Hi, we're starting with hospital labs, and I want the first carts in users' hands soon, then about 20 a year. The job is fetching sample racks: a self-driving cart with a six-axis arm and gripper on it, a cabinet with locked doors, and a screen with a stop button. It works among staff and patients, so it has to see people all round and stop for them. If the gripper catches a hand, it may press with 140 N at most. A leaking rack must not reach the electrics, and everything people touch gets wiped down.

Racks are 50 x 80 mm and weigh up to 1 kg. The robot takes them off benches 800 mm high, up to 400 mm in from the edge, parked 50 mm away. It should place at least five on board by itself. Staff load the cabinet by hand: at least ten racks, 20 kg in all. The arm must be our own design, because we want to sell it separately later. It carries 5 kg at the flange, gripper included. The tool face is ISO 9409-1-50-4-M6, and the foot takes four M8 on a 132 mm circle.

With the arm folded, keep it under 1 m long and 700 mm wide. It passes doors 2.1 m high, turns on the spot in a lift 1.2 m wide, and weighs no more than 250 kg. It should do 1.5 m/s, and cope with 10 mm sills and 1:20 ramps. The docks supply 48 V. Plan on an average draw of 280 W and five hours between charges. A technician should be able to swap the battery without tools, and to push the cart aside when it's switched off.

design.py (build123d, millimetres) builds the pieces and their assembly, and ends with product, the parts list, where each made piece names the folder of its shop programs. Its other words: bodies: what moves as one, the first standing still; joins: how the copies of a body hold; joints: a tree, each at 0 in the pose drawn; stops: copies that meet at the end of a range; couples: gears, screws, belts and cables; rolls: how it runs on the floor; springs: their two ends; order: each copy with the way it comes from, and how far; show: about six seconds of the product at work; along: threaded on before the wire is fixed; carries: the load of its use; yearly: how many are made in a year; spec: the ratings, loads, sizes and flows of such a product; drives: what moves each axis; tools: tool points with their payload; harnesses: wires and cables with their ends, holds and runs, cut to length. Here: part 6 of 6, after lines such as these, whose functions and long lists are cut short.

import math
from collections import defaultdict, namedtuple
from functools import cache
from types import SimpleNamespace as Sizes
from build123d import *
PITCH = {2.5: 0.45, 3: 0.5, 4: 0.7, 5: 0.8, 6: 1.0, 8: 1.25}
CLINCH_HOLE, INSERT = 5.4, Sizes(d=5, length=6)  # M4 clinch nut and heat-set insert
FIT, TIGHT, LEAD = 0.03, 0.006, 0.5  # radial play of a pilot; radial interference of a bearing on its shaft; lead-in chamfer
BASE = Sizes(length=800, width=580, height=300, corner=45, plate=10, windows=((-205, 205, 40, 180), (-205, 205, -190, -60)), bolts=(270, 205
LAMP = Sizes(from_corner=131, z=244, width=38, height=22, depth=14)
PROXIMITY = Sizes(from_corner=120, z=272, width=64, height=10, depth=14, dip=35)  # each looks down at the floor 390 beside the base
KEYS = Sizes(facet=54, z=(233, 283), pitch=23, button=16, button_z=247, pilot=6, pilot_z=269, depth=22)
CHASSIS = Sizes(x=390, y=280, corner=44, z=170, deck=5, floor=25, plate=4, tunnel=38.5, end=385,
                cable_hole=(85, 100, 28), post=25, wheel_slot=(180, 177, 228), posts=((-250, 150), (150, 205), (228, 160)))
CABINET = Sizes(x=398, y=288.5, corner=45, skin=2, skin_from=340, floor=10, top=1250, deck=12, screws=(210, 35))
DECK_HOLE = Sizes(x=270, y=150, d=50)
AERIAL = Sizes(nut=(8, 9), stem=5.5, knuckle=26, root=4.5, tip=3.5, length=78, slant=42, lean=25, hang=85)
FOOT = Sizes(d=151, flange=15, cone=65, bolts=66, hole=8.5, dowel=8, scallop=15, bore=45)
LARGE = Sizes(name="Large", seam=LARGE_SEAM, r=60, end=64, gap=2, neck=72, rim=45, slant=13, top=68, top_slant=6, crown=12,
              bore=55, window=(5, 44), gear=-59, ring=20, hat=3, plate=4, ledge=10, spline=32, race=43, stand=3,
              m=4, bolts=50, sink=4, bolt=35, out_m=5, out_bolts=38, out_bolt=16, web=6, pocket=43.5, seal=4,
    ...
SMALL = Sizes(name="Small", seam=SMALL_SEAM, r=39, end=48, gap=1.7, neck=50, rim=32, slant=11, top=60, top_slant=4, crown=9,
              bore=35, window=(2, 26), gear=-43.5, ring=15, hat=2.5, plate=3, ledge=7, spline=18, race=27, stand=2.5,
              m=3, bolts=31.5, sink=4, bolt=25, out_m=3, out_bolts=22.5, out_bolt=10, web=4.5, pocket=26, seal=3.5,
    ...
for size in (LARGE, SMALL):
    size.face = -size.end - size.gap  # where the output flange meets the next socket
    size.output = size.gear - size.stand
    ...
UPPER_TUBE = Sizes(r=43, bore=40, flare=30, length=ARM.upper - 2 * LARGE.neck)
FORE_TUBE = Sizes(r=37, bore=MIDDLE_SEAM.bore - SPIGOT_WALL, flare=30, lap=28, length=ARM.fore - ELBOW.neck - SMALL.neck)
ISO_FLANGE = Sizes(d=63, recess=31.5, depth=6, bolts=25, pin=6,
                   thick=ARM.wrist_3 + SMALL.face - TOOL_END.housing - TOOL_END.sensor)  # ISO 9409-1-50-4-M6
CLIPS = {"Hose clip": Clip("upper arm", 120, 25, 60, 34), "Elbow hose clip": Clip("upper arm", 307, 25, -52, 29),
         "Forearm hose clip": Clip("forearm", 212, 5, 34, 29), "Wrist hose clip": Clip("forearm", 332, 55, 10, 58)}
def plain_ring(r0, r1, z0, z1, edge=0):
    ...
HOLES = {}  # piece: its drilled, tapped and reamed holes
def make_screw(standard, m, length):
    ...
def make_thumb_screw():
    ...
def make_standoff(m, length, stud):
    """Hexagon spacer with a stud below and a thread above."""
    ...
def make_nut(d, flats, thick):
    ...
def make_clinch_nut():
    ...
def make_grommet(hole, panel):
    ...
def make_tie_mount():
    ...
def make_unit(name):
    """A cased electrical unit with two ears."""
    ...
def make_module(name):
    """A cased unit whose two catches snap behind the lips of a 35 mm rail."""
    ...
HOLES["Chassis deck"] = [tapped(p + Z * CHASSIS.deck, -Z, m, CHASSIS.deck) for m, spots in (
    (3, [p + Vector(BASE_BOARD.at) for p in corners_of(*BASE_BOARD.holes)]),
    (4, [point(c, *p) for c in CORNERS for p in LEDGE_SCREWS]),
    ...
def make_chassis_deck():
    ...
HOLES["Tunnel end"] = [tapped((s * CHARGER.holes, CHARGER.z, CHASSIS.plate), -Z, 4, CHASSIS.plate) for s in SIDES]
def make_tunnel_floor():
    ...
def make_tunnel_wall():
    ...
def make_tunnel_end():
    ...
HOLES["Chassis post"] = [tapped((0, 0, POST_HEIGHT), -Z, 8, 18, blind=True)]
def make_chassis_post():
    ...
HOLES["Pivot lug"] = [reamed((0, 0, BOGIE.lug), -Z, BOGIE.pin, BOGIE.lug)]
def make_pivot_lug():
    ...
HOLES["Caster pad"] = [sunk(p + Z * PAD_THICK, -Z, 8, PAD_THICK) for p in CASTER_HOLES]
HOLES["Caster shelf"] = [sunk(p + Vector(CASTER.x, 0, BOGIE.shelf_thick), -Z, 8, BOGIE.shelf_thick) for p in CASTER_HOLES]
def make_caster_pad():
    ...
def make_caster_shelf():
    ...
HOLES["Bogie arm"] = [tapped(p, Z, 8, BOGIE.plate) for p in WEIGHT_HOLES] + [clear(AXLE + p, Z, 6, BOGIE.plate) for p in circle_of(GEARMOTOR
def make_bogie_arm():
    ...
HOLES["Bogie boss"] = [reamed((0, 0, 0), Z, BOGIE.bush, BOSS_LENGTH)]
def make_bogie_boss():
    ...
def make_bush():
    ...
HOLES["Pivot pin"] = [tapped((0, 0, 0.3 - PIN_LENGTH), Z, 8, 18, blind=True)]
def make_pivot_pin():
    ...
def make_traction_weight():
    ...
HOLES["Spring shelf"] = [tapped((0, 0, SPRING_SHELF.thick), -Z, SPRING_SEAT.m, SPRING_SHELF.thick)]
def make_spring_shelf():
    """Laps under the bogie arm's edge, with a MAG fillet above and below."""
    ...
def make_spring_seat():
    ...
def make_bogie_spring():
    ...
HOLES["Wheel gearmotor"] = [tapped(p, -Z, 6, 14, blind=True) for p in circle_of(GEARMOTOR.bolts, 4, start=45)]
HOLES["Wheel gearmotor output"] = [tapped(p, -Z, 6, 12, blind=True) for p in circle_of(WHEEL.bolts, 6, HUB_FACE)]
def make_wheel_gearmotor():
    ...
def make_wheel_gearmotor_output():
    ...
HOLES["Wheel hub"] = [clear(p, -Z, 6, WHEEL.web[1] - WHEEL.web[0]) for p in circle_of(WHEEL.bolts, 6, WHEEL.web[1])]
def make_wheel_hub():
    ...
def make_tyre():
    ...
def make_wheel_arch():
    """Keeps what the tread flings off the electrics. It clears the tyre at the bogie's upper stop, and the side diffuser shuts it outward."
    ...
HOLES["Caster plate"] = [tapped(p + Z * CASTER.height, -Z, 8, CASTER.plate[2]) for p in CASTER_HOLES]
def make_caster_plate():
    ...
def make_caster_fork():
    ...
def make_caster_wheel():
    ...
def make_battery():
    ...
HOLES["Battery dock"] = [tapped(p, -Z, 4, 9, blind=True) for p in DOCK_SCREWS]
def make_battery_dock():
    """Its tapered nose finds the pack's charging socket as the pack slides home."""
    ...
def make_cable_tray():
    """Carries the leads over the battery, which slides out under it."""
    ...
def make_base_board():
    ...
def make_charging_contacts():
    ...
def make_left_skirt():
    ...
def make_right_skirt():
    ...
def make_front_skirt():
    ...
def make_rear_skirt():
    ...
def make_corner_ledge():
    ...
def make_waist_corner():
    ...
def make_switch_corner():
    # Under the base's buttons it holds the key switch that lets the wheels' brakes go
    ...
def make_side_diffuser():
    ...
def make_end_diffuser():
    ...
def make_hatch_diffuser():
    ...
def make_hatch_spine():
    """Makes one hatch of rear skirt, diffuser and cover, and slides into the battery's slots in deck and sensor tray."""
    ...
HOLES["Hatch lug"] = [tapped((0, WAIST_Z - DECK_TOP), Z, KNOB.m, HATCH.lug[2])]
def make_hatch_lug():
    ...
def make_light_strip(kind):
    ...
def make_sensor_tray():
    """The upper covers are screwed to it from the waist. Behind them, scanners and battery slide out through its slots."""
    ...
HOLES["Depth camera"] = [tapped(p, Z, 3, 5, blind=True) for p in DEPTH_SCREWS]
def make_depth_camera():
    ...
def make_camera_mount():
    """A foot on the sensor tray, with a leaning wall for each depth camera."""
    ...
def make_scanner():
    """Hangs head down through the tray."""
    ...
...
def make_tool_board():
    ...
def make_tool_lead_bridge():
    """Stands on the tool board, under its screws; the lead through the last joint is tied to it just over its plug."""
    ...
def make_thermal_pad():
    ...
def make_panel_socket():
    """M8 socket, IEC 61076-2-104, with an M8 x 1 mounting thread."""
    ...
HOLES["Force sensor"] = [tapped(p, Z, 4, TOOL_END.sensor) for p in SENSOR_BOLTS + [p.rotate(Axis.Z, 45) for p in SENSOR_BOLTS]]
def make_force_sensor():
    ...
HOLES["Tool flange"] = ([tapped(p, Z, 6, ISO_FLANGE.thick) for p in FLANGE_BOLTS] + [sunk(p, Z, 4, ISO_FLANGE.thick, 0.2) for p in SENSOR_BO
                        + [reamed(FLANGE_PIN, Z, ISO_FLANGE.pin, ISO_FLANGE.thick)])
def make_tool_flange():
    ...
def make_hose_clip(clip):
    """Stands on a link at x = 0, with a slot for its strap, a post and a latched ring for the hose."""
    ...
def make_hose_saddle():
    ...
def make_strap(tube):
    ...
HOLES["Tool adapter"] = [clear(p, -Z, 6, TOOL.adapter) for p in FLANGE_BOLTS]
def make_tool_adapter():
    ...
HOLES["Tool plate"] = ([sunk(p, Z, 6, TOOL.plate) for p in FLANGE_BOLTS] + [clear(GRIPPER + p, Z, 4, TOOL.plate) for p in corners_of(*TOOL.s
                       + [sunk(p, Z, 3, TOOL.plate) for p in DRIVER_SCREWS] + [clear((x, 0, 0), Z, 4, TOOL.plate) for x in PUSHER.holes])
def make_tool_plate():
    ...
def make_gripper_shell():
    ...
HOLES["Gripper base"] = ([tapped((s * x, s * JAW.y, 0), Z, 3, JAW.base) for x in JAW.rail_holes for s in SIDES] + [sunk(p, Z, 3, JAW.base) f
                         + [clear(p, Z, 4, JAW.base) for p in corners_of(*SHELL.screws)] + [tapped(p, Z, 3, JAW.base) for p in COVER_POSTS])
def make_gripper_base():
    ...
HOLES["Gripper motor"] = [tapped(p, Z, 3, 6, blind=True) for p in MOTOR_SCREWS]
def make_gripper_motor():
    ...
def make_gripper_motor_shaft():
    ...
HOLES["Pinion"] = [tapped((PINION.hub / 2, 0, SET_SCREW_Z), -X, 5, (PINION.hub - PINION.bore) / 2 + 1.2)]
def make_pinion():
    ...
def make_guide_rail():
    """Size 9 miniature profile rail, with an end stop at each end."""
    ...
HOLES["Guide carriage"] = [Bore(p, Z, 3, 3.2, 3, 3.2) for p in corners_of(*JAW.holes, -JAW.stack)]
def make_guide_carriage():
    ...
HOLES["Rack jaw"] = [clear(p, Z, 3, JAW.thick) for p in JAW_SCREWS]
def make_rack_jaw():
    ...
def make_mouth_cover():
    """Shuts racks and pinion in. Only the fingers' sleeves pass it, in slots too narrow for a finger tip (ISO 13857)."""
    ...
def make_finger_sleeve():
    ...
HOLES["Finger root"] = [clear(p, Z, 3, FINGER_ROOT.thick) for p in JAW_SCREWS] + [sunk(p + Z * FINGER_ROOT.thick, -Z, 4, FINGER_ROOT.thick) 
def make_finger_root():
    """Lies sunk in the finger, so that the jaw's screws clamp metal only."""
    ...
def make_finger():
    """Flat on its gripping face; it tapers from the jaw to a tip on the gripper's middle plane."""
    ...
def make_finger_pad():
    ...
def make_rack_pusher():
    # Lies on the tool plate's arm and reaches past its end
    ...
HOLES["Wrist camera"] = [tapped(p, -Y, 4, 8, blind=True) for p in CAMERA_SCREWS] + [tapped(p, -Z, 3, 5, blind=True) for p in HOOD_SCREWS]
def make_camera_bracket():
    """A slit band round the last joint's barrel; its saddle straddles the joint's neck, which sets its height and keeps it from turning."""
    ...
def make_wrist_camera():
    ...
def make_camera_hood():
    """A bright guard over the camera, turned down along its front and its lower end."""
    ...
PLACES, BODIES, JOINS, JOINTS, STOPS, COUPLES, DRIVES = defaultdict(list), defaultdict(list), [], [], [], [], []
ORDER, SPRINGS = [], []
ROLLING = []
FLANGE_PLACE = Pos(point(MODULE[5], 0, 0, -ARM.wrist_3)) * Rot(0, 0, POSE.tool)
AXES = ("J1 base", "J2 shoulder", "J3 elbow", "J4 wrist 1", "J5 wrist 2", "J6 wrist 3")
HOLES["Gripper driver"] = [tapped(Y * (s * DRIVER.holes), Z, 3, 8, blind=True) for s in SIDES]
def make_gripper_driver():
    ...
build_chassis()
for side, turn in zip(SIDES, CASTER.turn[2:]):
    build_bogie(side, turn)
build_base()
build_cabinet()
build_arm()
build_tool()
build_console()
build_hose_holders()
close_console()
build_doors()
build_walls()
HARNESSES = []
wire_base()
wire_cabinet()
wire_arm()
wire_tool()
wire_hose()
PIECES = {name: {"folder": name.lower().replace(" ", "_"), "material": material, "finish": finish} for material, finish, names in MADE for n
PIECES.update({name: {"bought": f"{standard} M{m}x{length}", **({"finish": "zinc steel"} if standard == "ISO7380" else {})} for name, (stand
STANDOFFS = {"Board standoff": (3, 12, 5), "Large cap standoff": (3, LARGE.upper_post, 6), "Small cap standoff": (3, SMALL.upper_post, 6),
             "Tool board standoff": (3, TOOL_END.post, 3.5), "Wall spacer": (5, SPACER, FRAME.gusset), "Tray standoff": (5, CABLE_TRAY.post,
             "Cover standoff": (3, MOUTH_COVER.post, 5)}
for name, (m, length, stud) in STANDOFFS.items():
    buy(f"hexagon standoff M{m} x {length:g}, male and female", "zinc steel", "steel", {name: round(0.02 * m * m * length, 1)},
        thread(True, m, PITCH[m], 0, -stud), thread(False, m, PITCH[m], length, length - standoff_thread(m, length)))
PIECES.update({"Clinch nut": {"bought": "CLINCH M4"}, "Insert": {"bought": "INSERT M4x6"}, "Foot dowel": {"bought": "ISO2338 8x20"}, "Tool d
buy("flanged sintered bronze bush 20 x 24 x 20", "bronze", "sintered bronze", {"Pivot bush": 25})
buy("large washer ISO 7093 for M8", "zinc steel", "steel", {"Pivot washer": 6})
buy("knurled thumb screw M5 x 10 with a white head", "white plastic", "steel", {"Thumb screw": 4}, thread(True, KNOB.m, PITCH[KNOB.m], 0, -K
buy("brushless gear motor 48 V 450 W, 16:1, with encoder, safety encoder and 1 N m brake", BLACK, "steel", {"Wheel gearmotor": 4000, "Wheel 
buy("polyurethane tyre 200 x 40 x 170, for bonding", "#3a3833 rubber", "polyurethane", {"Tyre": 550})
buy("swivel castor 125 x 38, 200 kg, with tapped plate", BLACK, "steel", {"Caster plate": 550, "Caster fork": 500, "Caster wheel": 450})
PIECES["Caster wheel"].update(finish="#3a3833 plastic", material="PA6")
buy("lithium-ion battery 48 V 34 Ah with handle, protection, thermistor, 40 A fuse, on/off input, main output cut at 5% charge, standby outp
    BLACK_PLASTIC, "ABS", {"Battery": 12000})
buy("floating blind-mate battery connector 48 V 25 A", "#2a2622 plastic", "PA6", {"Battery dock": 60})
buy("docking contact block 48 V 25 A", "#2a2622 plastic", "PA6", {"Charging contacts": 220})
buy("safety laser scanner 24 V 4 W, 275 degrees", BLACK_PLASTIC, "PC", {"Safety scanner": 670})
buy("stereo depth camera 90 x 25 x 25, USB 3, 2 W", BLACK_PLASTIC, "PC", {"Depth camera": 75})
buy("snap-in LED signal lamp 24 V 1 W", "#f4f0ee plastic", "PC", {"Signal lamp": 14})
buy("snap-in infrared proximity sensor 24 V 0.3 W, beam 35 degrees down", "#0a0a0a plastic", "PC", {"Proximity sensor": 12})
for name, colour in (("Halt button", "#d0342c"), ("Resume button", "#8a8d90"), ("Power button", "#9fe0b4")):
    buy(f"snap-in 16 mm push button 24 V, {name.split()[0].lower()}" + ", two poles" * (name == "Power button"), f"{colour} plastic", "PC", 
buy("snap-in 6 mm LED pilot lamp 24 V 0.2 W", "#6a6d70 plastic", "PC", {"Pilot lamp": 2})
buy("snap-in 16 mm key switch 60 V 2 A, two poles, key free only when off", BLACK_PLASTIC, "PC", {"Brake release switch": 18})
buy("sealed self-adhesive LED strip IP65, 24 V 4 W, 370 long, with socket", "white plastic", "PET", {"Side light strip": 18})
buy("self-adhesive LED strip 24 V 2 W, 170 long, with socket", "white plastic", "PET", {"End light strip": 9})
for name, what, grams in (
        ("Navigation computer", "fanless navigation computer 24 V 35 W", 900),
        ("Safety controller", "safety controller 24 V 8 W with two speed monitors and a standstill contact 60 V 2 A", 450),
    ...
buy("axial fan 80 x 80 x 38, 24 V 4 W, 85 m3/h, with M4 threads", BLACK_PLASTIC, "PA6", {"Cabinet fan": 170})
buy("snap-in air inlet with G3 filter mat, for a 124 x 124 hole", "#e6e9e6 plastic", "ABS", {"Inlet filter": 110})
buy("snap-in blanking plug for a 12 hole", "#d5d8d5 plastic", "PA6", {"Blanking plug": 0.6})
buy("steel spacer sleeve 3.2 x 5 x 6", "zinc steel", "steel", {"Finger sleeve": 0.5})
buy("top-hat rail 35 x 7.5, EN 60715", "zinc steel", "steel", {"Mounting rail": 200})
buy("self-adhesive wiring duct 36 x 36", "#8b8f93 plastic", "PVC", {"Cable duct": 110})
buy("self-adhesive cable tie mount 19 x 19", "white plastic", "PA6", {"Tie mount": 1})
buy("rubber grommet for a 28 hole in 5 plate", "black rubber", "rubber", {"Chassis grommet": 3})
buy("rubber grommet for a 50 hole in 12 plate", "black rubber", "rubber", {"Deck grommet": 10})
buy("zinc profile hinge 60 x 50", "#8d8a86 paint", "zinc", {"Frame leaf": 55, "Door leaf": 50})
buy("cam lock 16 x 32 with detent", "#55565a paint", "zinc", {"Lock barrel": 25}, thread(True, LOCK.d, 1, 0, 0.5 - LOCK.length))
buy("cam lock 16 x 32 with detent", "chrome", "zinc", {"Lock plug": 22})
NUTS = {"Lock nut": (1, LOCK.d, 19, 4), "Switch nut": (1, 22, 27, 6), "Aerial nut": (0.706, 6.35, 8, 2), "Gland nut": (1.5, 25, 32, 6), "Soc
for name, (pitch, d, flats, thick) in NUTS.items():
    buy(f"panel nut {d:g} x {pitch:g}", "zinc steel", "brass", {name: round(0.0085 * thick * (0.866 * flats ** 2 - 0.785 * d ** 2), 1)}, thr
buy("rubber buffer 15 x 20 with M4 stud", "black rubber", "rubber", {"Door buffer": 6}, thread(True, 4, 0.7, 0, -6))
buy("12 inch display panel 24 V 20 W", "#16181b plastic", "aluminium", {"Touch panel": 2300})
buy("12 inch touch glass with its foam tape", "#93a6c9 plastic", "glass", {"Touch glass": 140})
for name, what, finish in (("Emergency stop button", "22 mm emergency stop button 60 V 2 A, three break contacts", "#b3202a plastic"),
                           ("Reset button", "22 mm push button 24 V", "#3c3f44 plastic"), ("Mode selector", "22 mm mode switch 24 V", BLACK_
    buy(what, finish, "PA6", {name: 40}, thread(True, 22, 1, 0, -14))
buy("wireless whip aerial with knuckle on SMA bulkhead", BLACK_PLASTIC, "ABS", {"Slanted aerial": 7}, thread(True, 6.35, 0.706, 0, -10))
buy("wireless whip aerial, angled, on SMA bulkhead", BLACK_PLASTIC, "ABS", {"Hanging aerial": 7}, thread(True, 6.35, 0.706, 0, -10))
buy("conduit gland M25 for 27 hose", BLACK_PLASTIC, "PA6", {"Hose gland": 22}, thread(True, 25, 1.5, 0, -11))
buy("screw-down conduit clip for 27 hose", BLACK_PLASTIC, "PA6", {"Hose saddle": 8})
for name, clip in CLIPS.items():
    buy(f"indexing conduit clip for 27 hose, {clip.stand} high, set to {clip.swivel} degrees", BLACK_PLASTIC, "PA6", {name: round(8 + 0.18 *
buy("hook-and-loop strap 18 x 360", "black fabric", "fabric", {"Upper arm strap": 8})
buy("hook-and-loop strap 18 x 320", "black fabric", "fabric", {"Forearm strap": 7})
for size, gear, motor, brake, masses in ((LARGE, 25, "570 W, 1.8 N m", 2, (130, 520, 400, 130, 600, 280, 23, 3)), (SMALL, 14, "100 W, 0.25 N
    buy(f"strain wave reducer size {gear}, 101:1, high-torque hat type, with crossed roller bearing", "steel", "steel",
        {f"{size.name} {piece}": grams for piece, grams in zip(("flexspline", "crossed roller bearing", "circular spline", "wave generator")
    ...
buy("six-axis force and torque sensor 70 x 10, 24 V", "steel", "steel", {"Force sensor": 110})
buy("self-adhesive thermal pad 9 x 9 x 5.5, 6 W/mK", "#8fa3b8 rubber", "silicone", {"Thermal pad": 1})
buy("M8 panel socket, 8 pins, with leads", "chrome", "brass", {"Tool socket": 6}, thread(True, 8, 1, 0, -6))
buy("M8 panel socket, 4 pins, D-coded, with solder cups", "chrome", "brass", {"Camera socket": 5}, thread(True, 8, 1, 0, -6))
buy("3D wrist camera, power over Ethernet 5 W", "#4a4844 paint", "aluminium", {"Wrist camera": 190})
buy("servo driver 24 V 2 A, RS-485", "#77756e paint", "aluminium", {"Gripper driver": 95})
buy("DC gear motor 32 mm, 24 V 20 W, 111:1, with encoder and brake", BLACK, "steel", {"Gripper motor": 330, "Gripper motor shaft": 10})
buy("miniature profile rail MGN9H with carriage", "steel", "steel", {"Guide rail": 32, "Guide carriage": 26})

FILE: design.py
for name, holes in HOLES.items():
    if taps := [{"male": False, "d": h.m, "pitch": h.pitch or PITCH[h.m], "from": tuple(h.at), "to": tuple(h.at + h.along * h.thread)} for h in holes if h.m]:
        PIECES[name].setdefault("threads", []).extend(taps)


def copies(name, piece):
    return [place * piece for place in PLACES[name]]


if __name__ == "__main__":
    assembly = Compound(children=[
        *copies("Chassis deck", make_chassis_deck()),  # Chassis deck
        *copies("Tunnel wall", make_tunnel_wall()),  # Tunnel wall
        *copies("Tunnel floor", make_tunnel_floor()),  # Tunnel floor
        *copies("Tunnel end", make_tunnel_end()),  # Tunnel end
        *copies("Chassis post", make_chassis_post()),  # Chassis post
        *copies("Pivot lug", make_pivot_lug()),  # Pivot lug
        *copies("Caster pad", make_caster_pad()),  # Caster pad
        *copies("Hatch lug", make_hatch_lug()),  # Hatch lug
        *copies("Caster plate", make_caster_plate()),  # Caster plate
        *copies("Caster fork", make_caster_fork()),  # Caster fork
        *copies("Caster wheel", make_caster_wheel()),  # Caster wheel
        *copies("Bogie arm", make_bogie_arm()),  # Bogie arm
        *copies("Bogie boss", make_bogie_boss()),  # Bogie boss
        *copies("Caster shelf", make_caster_shelf()),  # Caster shelf
        *copies("Spring shelf", make_spring_shelf()),  # Spring shelf
        *copies("Spring seat", make_spring_seat()),  # Spring seat
        *copies("Bogie spring", make_bogie_spring()),  # Bogie spring
        *copies("Pivot bush", make_bush()),  # Pivot bush
        *copies("Wheel gearmotor", make_wheel_gearmotor()),  # Wheel gearmotor
        *copies("Wheel gearmotor output", make_wheel_gearmotor_output()),  # Wheel gearmotor output
        *copies("Traction weight", make_traction_weight()),  # Traction weight
        *copies("Wheel hub", make_wheel_hub()),  # Wheel hub
        *copies("Tyre", make_tyre()),  # Tyre
        *copies("Pivot pin", make_pivot_pin()),  # Pivot pin
        *copies("Pivot washer", plain_ring(4.2, 12, 0, 2)),  # Pivot washer
        *copies("Charging contacts", make_charging_contacts()),  # Charging contacts
        *copies("Chassis grommet", make_grommet(CHASSIS.cable_hole[2], CHASSIS.deck)),  # Chassis grommet
        *copies("Battery", make_battery()),  # Battery
        *copies("Battery dock", make_battery_dock()),  # Battery dock
        *copies("Thumb screw", make_thumb_screw()),  # Thumb screw
        *copies("Navigation computer", make_unit("Navigation computer")),  # Navigation computer
        *copies("Safety controller", make_unit("Safety controller")),  # Safety controller
        *copies("Fuse block", make_unit("Fuse block")),  # Fuse block
        *copies("Wheel controller", make_unit("Wheel controller")),  # Wheel controller
        *copies("Contactor", make_unit("Contactor")),  # Contactor
        *copies("Base converter", make_unit("Base converter")),  # Base converter
        *copies("Tray standoff", make_standoff(*STANDOFFS["Tray standoff"])),  # Tray standoff
        *copies("Cable tray", make_cable_tray()),  # Cable tray
        *copies("Board standoff", make_standoff(*STANDOFFS["Board standoff"])),  # Board standoff
        *copies("Base board", make_base_board()),  # Base board
        *copies("Left skirt", make_left_skirt()),  # Left skirt
        *copies("Right skirt", make_right_skirt()),  # Right skirt
        *copies("Front skirt", make_front_skirt()),  # Front skirt
        *copies("Rear skirt", make_rear_skirt()),  # Rear skirt
        *copies("Corner ledge", make_corner_ledge()),  # Corner ledge
        *copies("Waist corner", make_waist_corner()),  # Waist corner
        *copies("Switch corner", make_switch_corner()),  # Switch corner
        *copies("Brake release switch", make_key_switch()),  # Brake release switch
        *copies("Wheel arch", make_wheel_arch()),  # Wheel arch
        *copies("Side diffuser", make_side_diffuser()),  # Side diffuser
        *copies("Side light strip", make_light_strip("Side")),  # Side light strip
        *copies("End diffuser", make_end_diffuser()),  # End diffuser
        *copies("End light strip", make_light_strip("End")),  # End light strip
        *copies("Sensor tray", make_sensor_tray()),  # Sensor tray
        *copies("Clinch nut", make_clinch_nut()),  # Clinch nut
        *copies("Safety scanner", make_scanner()),  # Safety scanner
        *copies("Corner cover", make_corner_cover()),  # Corner cover
        *copies("Insert", plain_ring(2, INSERT.d / 2, -INSERT.length, 0)),  # Insert
        *copies("Signal lamp", make_snap_in(LAMP)),  # Signal lamp
        *copies("Proximity sensor", make_snap_in(PROXIMITY)),  # Proximity sensor
        *copies("Control corner", make_control_corner()),  # Control corner
        *copies("Halt button", make_snap_button(KEYS.button)),  # Halt button
        *copies("Resume button", make_snap_button(KEYS.button)),  # Resume button
        *copies("Power button", make_snap_button(KEYS.button)),  # Power button
        *copies("Pilot lamp", make_snap_button(KEYS.pilot)),  # Pilot lamp
        *copies("Side cover", make_side_cover()),  # Side cover
        *copies("Front cover", make_front_cover()),  # Front cover
        *copies("Rear cover", make_rear_cover()),  # Rear cover
        *copies("Hatch spine", make_hatch_spine()),  # Hatch spine
        *copies("Hatch diffuser", make_hatch_diffuser()),  # Hatch diffuser
        *copies("Tie mount", make_tie_mount()),  # Tie mount
        *copies("Camera mount", make_camera_mount()),  # Camera mount
        *copies("Depth camera", make_depth_camera()),  # Depth camera
        *copies("Camera pane", make_camera_pane()),  # Camera pane
        *copies("Top plate", make_top_plate()),  # Top plate
        *copies("Door post", make_door_post()),  # Door post
        *copies("Long rail", make_long_rail()),  # Long rail
        *copies("Mullion", make_mullion()),  # Mullion
        *copies("Guard panel", make_guard_panel()),  # Guard panel

        *copies("Cross rail", make_cross_rail()),  # Cross rail
        *copies("Electrical panel", make_electrical_panel()),  # Electrical panel
        *copies("Cabinet fan", make_cabinet_fan()),  # Cabinet fan
        *copies("Back post", make_back_post()),  # Back post
        *copies("Mounting rail", make_mounting_rail()),  # Mounting rail
        *copies("Cabinet computer", make_module("Cabinet computer")),  # Cabinet computer
        *copies("Network switch", make_module("Network switch")),  # Network switch
        *copies("Safety relay", make_module("Safety relay")),  # Safety relay
        *copies("Cabinet converter", make_module("Cabinet converter")),  # Cabinet converter
        *copies("Cabinet fuses", make_module("Cabinet fuses")),  # Cabinet fuses
        *copies("Gusset", make_gusset()),  # Gusset
        *copies("Wall spacer", make_standoff(*STANDOFFS["Wall spacer"])),  # Wall spacer
        *copies("Floor plate", make_floor_plate()),  # Floor plate
        *copies("Arm controller", make_unit("Arm controller")),  # Arm controller
        *copies("Shelf bearer", make_shelf_bearer()),  # Shelf bearer
        *copies("Shelf", make_shelf()),  # Shelf
        *copies("Shelf foam", make_shelf_foam()),  # Shelf foam
        *copies("Rack nest", make_rack_nest()),  # Rack nest
        *copies("Deck", make_deck()),  # Deck
        *copies("Deck cover", make_deck_cover()),  # Deck cover
        *copies("Deck tray", make_deck_tray()),  # Deck tray
        *copies("Deck grommet", make_grommet(DECK_HOLE.d, CABINET.deck)),  # Deck grommet
        *copies("Router", make_unit("Router")),  # Router
        *copies("Cable duct", make_cable_duct()),  # Cable duct
        *copies("Foot dowel", plain_ring(0, FOOT.dowel / 2, 0, 20, -LEAD)),  # Foot dowel
        *copies("Arm foot", make_arm_foot()),  # Arm foot
        *copies("Large housing", make_large_housing()),  # Large housing
        *copies("Large motor case", make_large_motor_case()),  # Large motor case
        *copies("Large bearing outer ring", ball_bearing(LARGE)[1]),  # Large bearing outer ring
        *copies("Large bearing inner ring", ball_bearing(LARGE)[0]),  # Large bearing inner ring
        *copies("Large bearing spring", bearing_spring(LARGE)),  # Large bearing spring
        *copies("Large bearing O-ring", creep_ring(LARGE)),  # Large bearing O-ring
        *copies("Large stator", stator(LARGE)),  # Large stator
        *copies("Large rotor shaft", make_large_rotor_shaft()),  # Large rotor shaft
        *copies("Large rotor", rotor(LARGE)),  # Large rotor
        *copies("Large tube bush", tube_bush(LARGE)),  # Large tube bush
        *copies("Large adapter plate", make_large_adapter_plate()),  # Large adapter plate
        *copies("Large flexspline", flexspline(LARGE)),  # Large flexspline
        *copies("Large crossed roller bearing", bearing_ring(LARGE)),  # Large crossed roller bearing
        *copies("Large circular spline", circular_spline(LARGE)),  # Large circular spline
        *copies("Large wave generator", wave_generator(LARGE)),  # Large wave generator
        *copies("Large lip seal", lip_seal(LARGE)),  # Large lip seal
        *copies("Large output flange", make_large_output_flange()),  # Large output flange
        *copies("Large cable tube", make_large_cable_tube()),  # Large cable tube
        *copies("Large brake star", make_large_brake_star()),  # Large brake star
        *copies("Large clutch washer", make_large_clutch_washer()),  # Large clutch washer
        *copies("Large clutch spring", clutch_spring(LARGE)),  # Large clutch spring
        *copies("Large circlip", circlip(LARGE)),  # Large circlip
        *copies("Large motor encoder ring", motor_encoder_ring(LARGE)),  # Large motor encoder ring
        *copies("Large brake solenoid", brake_solenoid(LARGE)),  # Large brake solenoid
        *copies("Large brake pin", brake_pin(LARGE)),  # Large brake pin
        *copies("Large drive board", make_large_drive_board()),  # Large drive board
        *copies("Large cap standoff", make_standoff(*STANDOFFS["Large cap standoff"])),  # Large cap standoff
        *copies("Large lead bridge", make_large_lead_bridge()),  # Large lead bridge
        *copies("Large encoder hub", make_large_encoder_hub()),  # Large encoder hub
        *copies("Large output encoder ring", output_encoder_ring(LARGE)),  # Large output encoder ring
        *copies("Upper arm tube", make_upper_arm_tube()),  # Upper arm tube
        *copies("Elbow casting", make_elbow_casting()),  # Elbow casting
        *copies("Forearm tube", make_forearm_tube()),  # Forearm tube
        *copies("Forearm plug", make_forearm_plug()),  # Forearm plug
        *copies("Small housing", make_small_housing()),  # Small housing
        *copies("Small motor case", make_small_motor_case()),  # Small motor case
        *copies("Small bearing outer ring", ball_bearing(SMALL)[1]),  # Small bearing outer ring
        *copies("Small bearing inner ring", ball_bearing(SMALL)[0]),  # Small bearing inner ring
        *copies("Small bearing spring", bearing_spring(SMALL)),  # Small bearing spring
        *copies("Small bearing O-ring", creep_ring(SMALL)),  # Small bearing O-ring
        *copies("Small stator", stator(SMALL)),  # Small stator
        *copies("Small rotor shaft", make_small_rotor_shaft()),  # Small rotor shaft
        *copies("Small rotor", rotor(SMALL)),  # Small rotor
        *copies("Small tube bush", tube_bush(SMALL)),  # Small tube bush
        *copies("Small adapter plate", make_small_adapter_plate()),  # Small adapter plate
        *copies("Small flexspline", flexspline(SMALL)),  # Small flexspline
        *copies("Small crossed roller bearing", bearing_ring(SMALL)),  # Small crossed roller bearing
        *copies("Small circular spline", circular_spline(SMALL)),  # Small circular spline
        *copies("Small wave generator", wave_generator(SMALL)),  # Small wave generator
        *copies("Small lip seal", lip_seal(SMALL)),  # Small lip seal
        *copies("Wrist flange", make_wrist_flange()),  # Wrist flange
        *copies("Small cable tube", make_small_cable_tube()),  # Small cable tube
        *copies("Small brake star", make_small_brake_star()),  # Small brake star
        *copies("Small clutch washer", make_small_clutch_washer()),  # Small clutch washer
        *copies("Small clutch spring", clutch_spring(SMALL)),  # Small clutch spring
        *copies("Small circlip", circlip(SMALL)),  # Small circlip
        *copies("Small motor encoder ring", motor_encoder_ring(SMALL)),  # Small motor encoder ring
        *copies("Small brake solenoid", brake_solenoid(SMALL)),  # Small brake solenoid
        *copies("Small brake pin", brake_pin(SMALL)),  # Small brake pin
        *copies("Small drive board", make_small_drive_board()),  # Small drive board
        *copies("Small cap standoff", make_standoff(*STANDOFFS["Small cap standoff"])),  # Small cap standoff
        *copies("Small lead bridge", make_small_lead_bridge()),  # Small lead bridge
        *copies("Small encoder hub", make_small_encoder_hub()),  # Small encoder hub
        *copies("Small output encoder ring", output_encoder_ring(SMALL)),  # Small output encoder ring
        *copies("Small output flange", make_small_output_flange()),  # Small output flange
        *copies("Camera bracket", make_camera_bracket()),  # Camera bracket
        *copies("Wrist camera", make_wrist_camera()),  # Wrist camera
        *copies("Camera hood", make_camera_hood()),  # Camera hood
        *copies("Tool housing", make_tool_housing()),  # Tool housing
        *copies("Force sensor", make_force_sensor()),  # Force sensor
        *copies("Tool flange", make_tool_flange()),  # Tool flange
        *copies("Tool board standoff", make_standoff(*STANDOFFS["Tool board standoff"])),  # Tool board standoff
        *copies("Thermal pad", make_thermal_pad()),  # Thermal pad
        *copies("Tool board", make_tool_board()),  # Tool board
        *copies("Tool lead bridge", make_tool_lead_bridge()),  # Tool lead bridge
        *copies("Tool socket", make_panel_socket()),  # Tool socket
        *copies("Large band", make_large_band()),  # Large band
        *copies("Middle band", make_middle_band()),  # Middle band
        *copies("Small band", make_small_band()),  # Small band
        *copies("Large cap", make_large_cap()),  # Large cap
        *copies("Large gasket", make_large_gasket()),  # Large gasket
        *copies("Small cap", make_small_cap()),  # Small cap
        *copies("Socket cap", make_socket_cap()),  # Socket cap
        *copies("Camera socket", make_panel_socket()),  # Camera socket
        *copies("Socket nut", make_nut(*NUTS["Socket nut"][1:])),  # Socket nut
        *copies("Small gasket", make_small_gasket()),  # Small gasket
        *copies("Tool dowel", plain_ring(0, ISO_FLANGE.pin / 2, 0, 12, -LEAD)),  # Tool dowel
        *copies("Gripper shell", make_gripper_shell()),  # Gripper shell
        *copies("Gripper base", make_gripper_base()),  # Gripper base
        *copies("Gripper motor", make_gripper_motor()),  # Gripper motor
        *copies("Gripper motor shaft", make_gripper_motor_shaft()),  # Gripper motor shaft
        *copies("Pinion", make_pinion()),  # Pinion
        *copies("Guide rail", make_guide_rail()),  # Guide rail
        *copies("Guide carriage", make_guide_carriage()),  # Guide carriage
        *copies("Rack jaw", make_rack_jaw()),  # Rack jaw
        *copies("Cover standoff", make_standoff(*STANDOFFS["Cover standoff"])),  # Cover standoff
        *copies("Mouth cover", make_mouth_cover()),  # Mouth cover
        *copies("Finger sleeve", make_finger_sleeve()),  # Finger sleeve
        *copies("Finger root", make_finger_root()),  # Finger root
        *copies("Finger", make_finger()),  # Finger
        *copies("Finger pad", make_finger_pad()),  # Finger pad
        *copies("Tool plate", make_tool_plate()),  # Tool plate
        *copies("Gripper driver", make_gripper_driver()),  # Gripper driver
        *copies("Rack pusher", make_rack_pusher()),  # Rack pusher
        *copies("Tool adapter", make_tool_adapter()),  # Tool adapter
        *copies("Console hood", make_console_hood()),  # Console hood
        *copies("Left cheek", make_left_cheek()),  # Left cheek
        *copies("Console foot", make_console_foot()),  # Console foot
        *copies("Blanking plug", make_blanking_plug()),  # Blanking plug
        *copies("Right cheek", make_right_cheek()),  # Right cheek
        *copies("Touch panel", make_touch_panel()),  # Touch panel
        *copies("Touch glass", make_touch_glass()),  # Touch glass
        *copies("Emergency stop button", make_stop_button()),  # Emergency stop button
        *copies("Switch nut", make_nut(*NUTS["Switch nut"][1:])),  # Switch nut
        *copies("Reset button", make_reset_button()),  # Reset button
        *copies("Mode selector", make_mode_selector()),  # Mode selector
        *copies("Slanted aerial", make_aerial(AERIAL.slant)),  # Slanted aerial
        *copies("Aerial nut", make_nut(*NUTS["Aerial nut"][1:])),  # Aerial nut
        *copies("Hanging aerial", make_aerial(AERIAL.hang)),  # Hanging aerial
        *copies("Hose clip", make_hose_clip(CLIPS["Hose clip"])),  # Hose clip
        *copies("Upper arm strap", make_strap(UPPER_TUBE)),  # Upper arm strap
        *copies("Elbow hose clip", make_hose_clip(CLIPS["Elbow hose clip"])),  # Elbow hose clip
        *copies("Forearm hose clip", make_hose_clip(CLIPS["Forearm hose clip"])),  # Forearm hose clip
        *copies("Wrist hose clip", make_hose_clip(CLIPS["Wrist hose clip"])),  # Wrist hose clip
        *copies("Forearm strap", make_strap(FORE_TUBE)),  # Forearm strap
        *copies("Hose saddle", make_hose_saddle()),  # Hose saddle
        *copies("Console back", make_console_back()),  # Console back
        *copies("Hose gland", make_hose_gland()),  # Hose gland
        *copies("Gland nut", make_nut(*NUTS["Gland nut"][1:])),  # Gland nut
        *copies("Door stop", make_door_stop()),  # Door stop
        *copies("Door buffer", make_door_buffer()),  # Door buffer
        *copies("Hinge stile", make_hinge_stile()),  # Hinge stile
        *copies("Door rail", make_door_rail()),  # Door rail
        *copies("Door panel", make_door_panel()),  # Door panel
        *copies("Lock stile", make_lock_stile()),  # Lock stile
        *copies("Door leaf", hinge_leaf(1)),  # Door leaf
        *copies("Frame leaf", hinge_leaf(-1)),  # Frame leaf
        *copies("Lock barrel", make_lock_barrel()),  # Lock barrel
        *copies("Lock plug", make_lock_plug()),  # Lock plug
        *copies("Lock nut", make_nut(*NUTS["Lock nut"][1:])),  # Lock nut
        *copies("Lock cam", make_lock_cam()),  # Lock cam
        *copies("Back wall", make_back_wall()),  # Back wall
        *copies("Drip apron", make_drip_apron()),  # Drip apron
        *copies("Inlet filter", make_inlet_filter()),  # Inlet filter
        *copies("End wall", make_end_wall()),  # End wall
        *copies("Countersunk screw M3x10, thread lock", make_screw("ISO10642", 3, 10)),  # Countersunk screw M3x10, thread lock
        *copies("Countersunk screw M3x16", make_screw("ISO10642", 3, 16)),  # Countersunk screw M3x16
        *copies("Countersunk screw M4x12, thread lock", make_screw("ISO10642", 4, 12)),  # Countersunk screw M4x12, thread lock
        *copies("Countersunk screw M4x16, thread lock", make_screw("ISO10642", 4, 16)),  # Countersunk screw M4x16, thread lock
        *copies("Countersunk screw M4x20, thread lock", make_screw("ISO10642", 4, 20)),  # Countersunk screw M4x20, thread lock
        *copies("Countersunk screw M4x25, thread lock", make_screw("ISO10642", 4, 25)),  # Countersunk screw M4x25, thread lock
        *copies("Countersunk screw M5x16", make_screw("ISO10642", 5, 16)),  # Countersunk screw M5x16
        *copies("Countersunk screw M5x30", make_screw("ISO10642", 5, 30)),  # Countersunk screw M5x30
        *copies("Countersunk screw M5x50", make_screw("ISO10642", 5, 50)),  # Countersunk screw M5x50
        *copies("Countersunk screw M6x30, thread lock", make_screw("ISO10642", 6, 30)),  # Countersunk screw M6x30, thread lock
        *copies("Countersunk screw M6x35", make_screw("ISO10642", 6, 35)),  # Countersunk screw M6x35
        *copies("Countersunk screw M8x16, thread lock", make_screw("ISO10642", 8, 16)),  # Countersunk screw M8x16, thread lock
        *copies("Countersunk screw M8x25, thread lock", make_screw("ISO10642", 8, 25)),  # Countersunk screw M8x25, thread lock
        *copies("Countersunk screw M8x30, thread lock", make_screw("ISO10642", 8, 30)),  # Countersunk screw M8x30, thread lock
        *copies("Countersunk screw M8x70", make_screw("ISO10642", 8, 70)),  # Countersunk screw M8x70
        *copies("Set screw M3x4, thread lock", make_screw("ISO4026", 3, 4)),  # Set screw M3x4, thread lock
        *copies("Set screw M5x5, thread lock", make_screw("ISO4026", 5, 5)),  # Set screw M5x5, thread lock
        *copies("Cap screw M2.5x8, thread lock", make_screw("ISO4762", 2.5, 8)),  # Cap screw M2.5x8, thread lock
        *copies("Cap screw M3x6", make_screw("ISO4762", 3, 6)),  # Cap screw M3x6
        *copies("Cap screw M3x8", make_screw("ISO4762", 3, 8)),  # Cap screw M3x8
        *copies("Cap screw M3x10, thread lock", make_screw("ISO4762", 3, 10)),  # Cap screw M3x10, thread lock
        *copies("Cap screw M3x20, thread lock", make_screw("ISO4762", 3, 20)),  # Cap screw M3x20, thread lock
        *copies("Cap screw M3x25, thread lock", make_screw("ISO4762", 3, 25)),  # Cap screw M3x25, thread lock
        *copies("Cap screw M4x8, thread lock", make_screw("ISO4762", 4, 8)),  # Cap screw M4x8, thread lock
        *copies("Cap screw M4x10", make_screw("ISO4762", 4, 10)),  # Cap screw M4x10
        *copies("Cap screw M4x12", make_screw("ISO4762", 4, 12)),  # Cap screw M4x12
        *copies("Cap screw M4x16", make_screw("ISO4762", 4, 16)),  # Cap screw M4x16
        *copies("Cap screw M4x35, thread lock", make_screw("ISO4762", 4, 35)),  # Cap screw M4x35, thread lock
        *copies("Cap screw M5x16, thread lock", make_screw("ISO4762", 5, 16)),  # Cap screw M5x16, thread lock
        *copies("Cap screw M5x20", make_screw("ISO4762", 5, 20)),  # Cap screw M5x20
        *copies("Cap screw M5x60", make_screw("ISO4762", 5, 60)),  # Cap screw M5x60
        *copies("Cap screw M6x20, thread lock", make_screw("ISO4762", 6, 20)),  # Cap screw M6x20, thread lock
        *copies("Cap screw M6x30", make_screw("ISO4762", 6, 30)),  # Cap screw M6x30
        *copies("Cap screw M8x16, thread lock", make_screw("ISO4762", 8, 16)),  # Cap screw M8x16, thread lock
        *copies("Cap screw M8x20, thread lock", make_screw("ISO4762", 8, 20)),  # Cap screw M8x20, thread lock
        *copies("Cap screw M8x25, thread lock", make_screw("ISO4762", 8, 25)),  # Cap screw M8x25, thread lock
        *copies("Cap screw M8x60, thread lock", make_screw("ISO4762", 8, 60)),  # Cap screw M8x60, thread lock
        *copies("Button screw M3x6", make_screw("ISO7380", 3, 6)),  # Button screw M3x6
        *copies("Button screw M4x6", make_screw("ISO7380", 4, 6)),  # Button screw M4x6
        *copies("Button screw M4x8", make_screw("ISO7380", 4, 8)),  # Button screw M4x8
        *copies("Button screw M4x10, thread lock", make_screw("ISO7380", 4, 10)),  # Button screw M4x10, thread lock
        *copies("Button screw M5x8", make_screw("ISO7380", 5, 8)),  # Button screw M5x8
        *copies("Button screw M5x10, thread lock", make_screw("ISO7380", 5, 10)),  # Button screw M5x10, thread lock
        *copies("Button screw M5x25", make_screw("ISO7380", 5, 25)),  # Button screw M5x25
        *copies("Button screw M5x30", make_screw("ISO7380", 5, 30)),  # Button screw M5x30
        *copies("Button screw M8x60, thread lock", make_screw("ISO7380", 8, 60)),  # Button screw M8x60, thread lock
    ])

product = {
    "name": "Hospital mobile manipulator robot: wheeled base, cabinet and six-axis cobot arm",
    "yearly": 20,
    "pieces": {name: PIECES[name] for name in PLACES},
    "bodies": dict(BODIES),
    "joins": JOINS,
    "joints": JOINTS,
    "stops": STOPS,
    "springs": SPRINGS,
    "couples": COUPLES,
    "drives": DRIVES,
    "tools": [{"on": "Tool flange-1", "at": tuple(FLANGE_PLACE.position), "payload_kg": 5}],  # the gripper takes 2 kg of it
    "rolls": {"along": [1, 0, 0], "wheels": ROLLING},
    "carries": [{"on": ["Shelf-1"], "newtons": 100}, {"on": ["Shelf-2"], "newtons": 100}],
    "order": ORDER,
    "harnesses": HARNESSES,
    "show": [{"move": {"roll": -400}, "seconds": 0.8},
             {"move": dict(zip(AXES, (84, 0, 6, 6, 20, -124)), gripper=-110), "seconds": 0.8},
             {"move": dict(zip(AXES, (84, -92, 35, -57, 0, -124))), "seconds": 1},
             {"move": {"gripper": -75}, "seconds": 0.3},
             {"move": dict(zip(AXES, (84, -10, 0, -10, 0, -124))), "seconds": 0.9},
             {"move": dict(zip(AXES, (35, 26, -29, -3, 0, 15))), "seconds": 0.9},
             {"move": dict(zip(AXES, (35.3, 18.8, -44.4, -25.6, 0, 14.7))), "seconds": 0.5},
             {"move": {"gripper": -110}, "seconds": 0.3},
             {"move": dict(zip(AXES, (35, 22, -14, 8, 0, 15))), "seconds": 0.4},
             {"move": {**dict.fromkeys(AXES, 0), "gripper": 20, "front lock": 90, "rear lock": 90}, "seconds": 0.5},
             {"move": {"front door": 100, "rear door": 100}, "seconds": 0.8}],
    # The mass is an estimate: base 95 kg, cabinet and console 80, arm 20.6, tool 2.
    "spec": {"grams": 198000, "size": [BASE.length, None, None], "volts": 48, "watts": 280, "run_hours": 5, "mates": [["Tool flange-1", "PCD 50"], ["Arm foot-1", "PCD 132"]]},
}
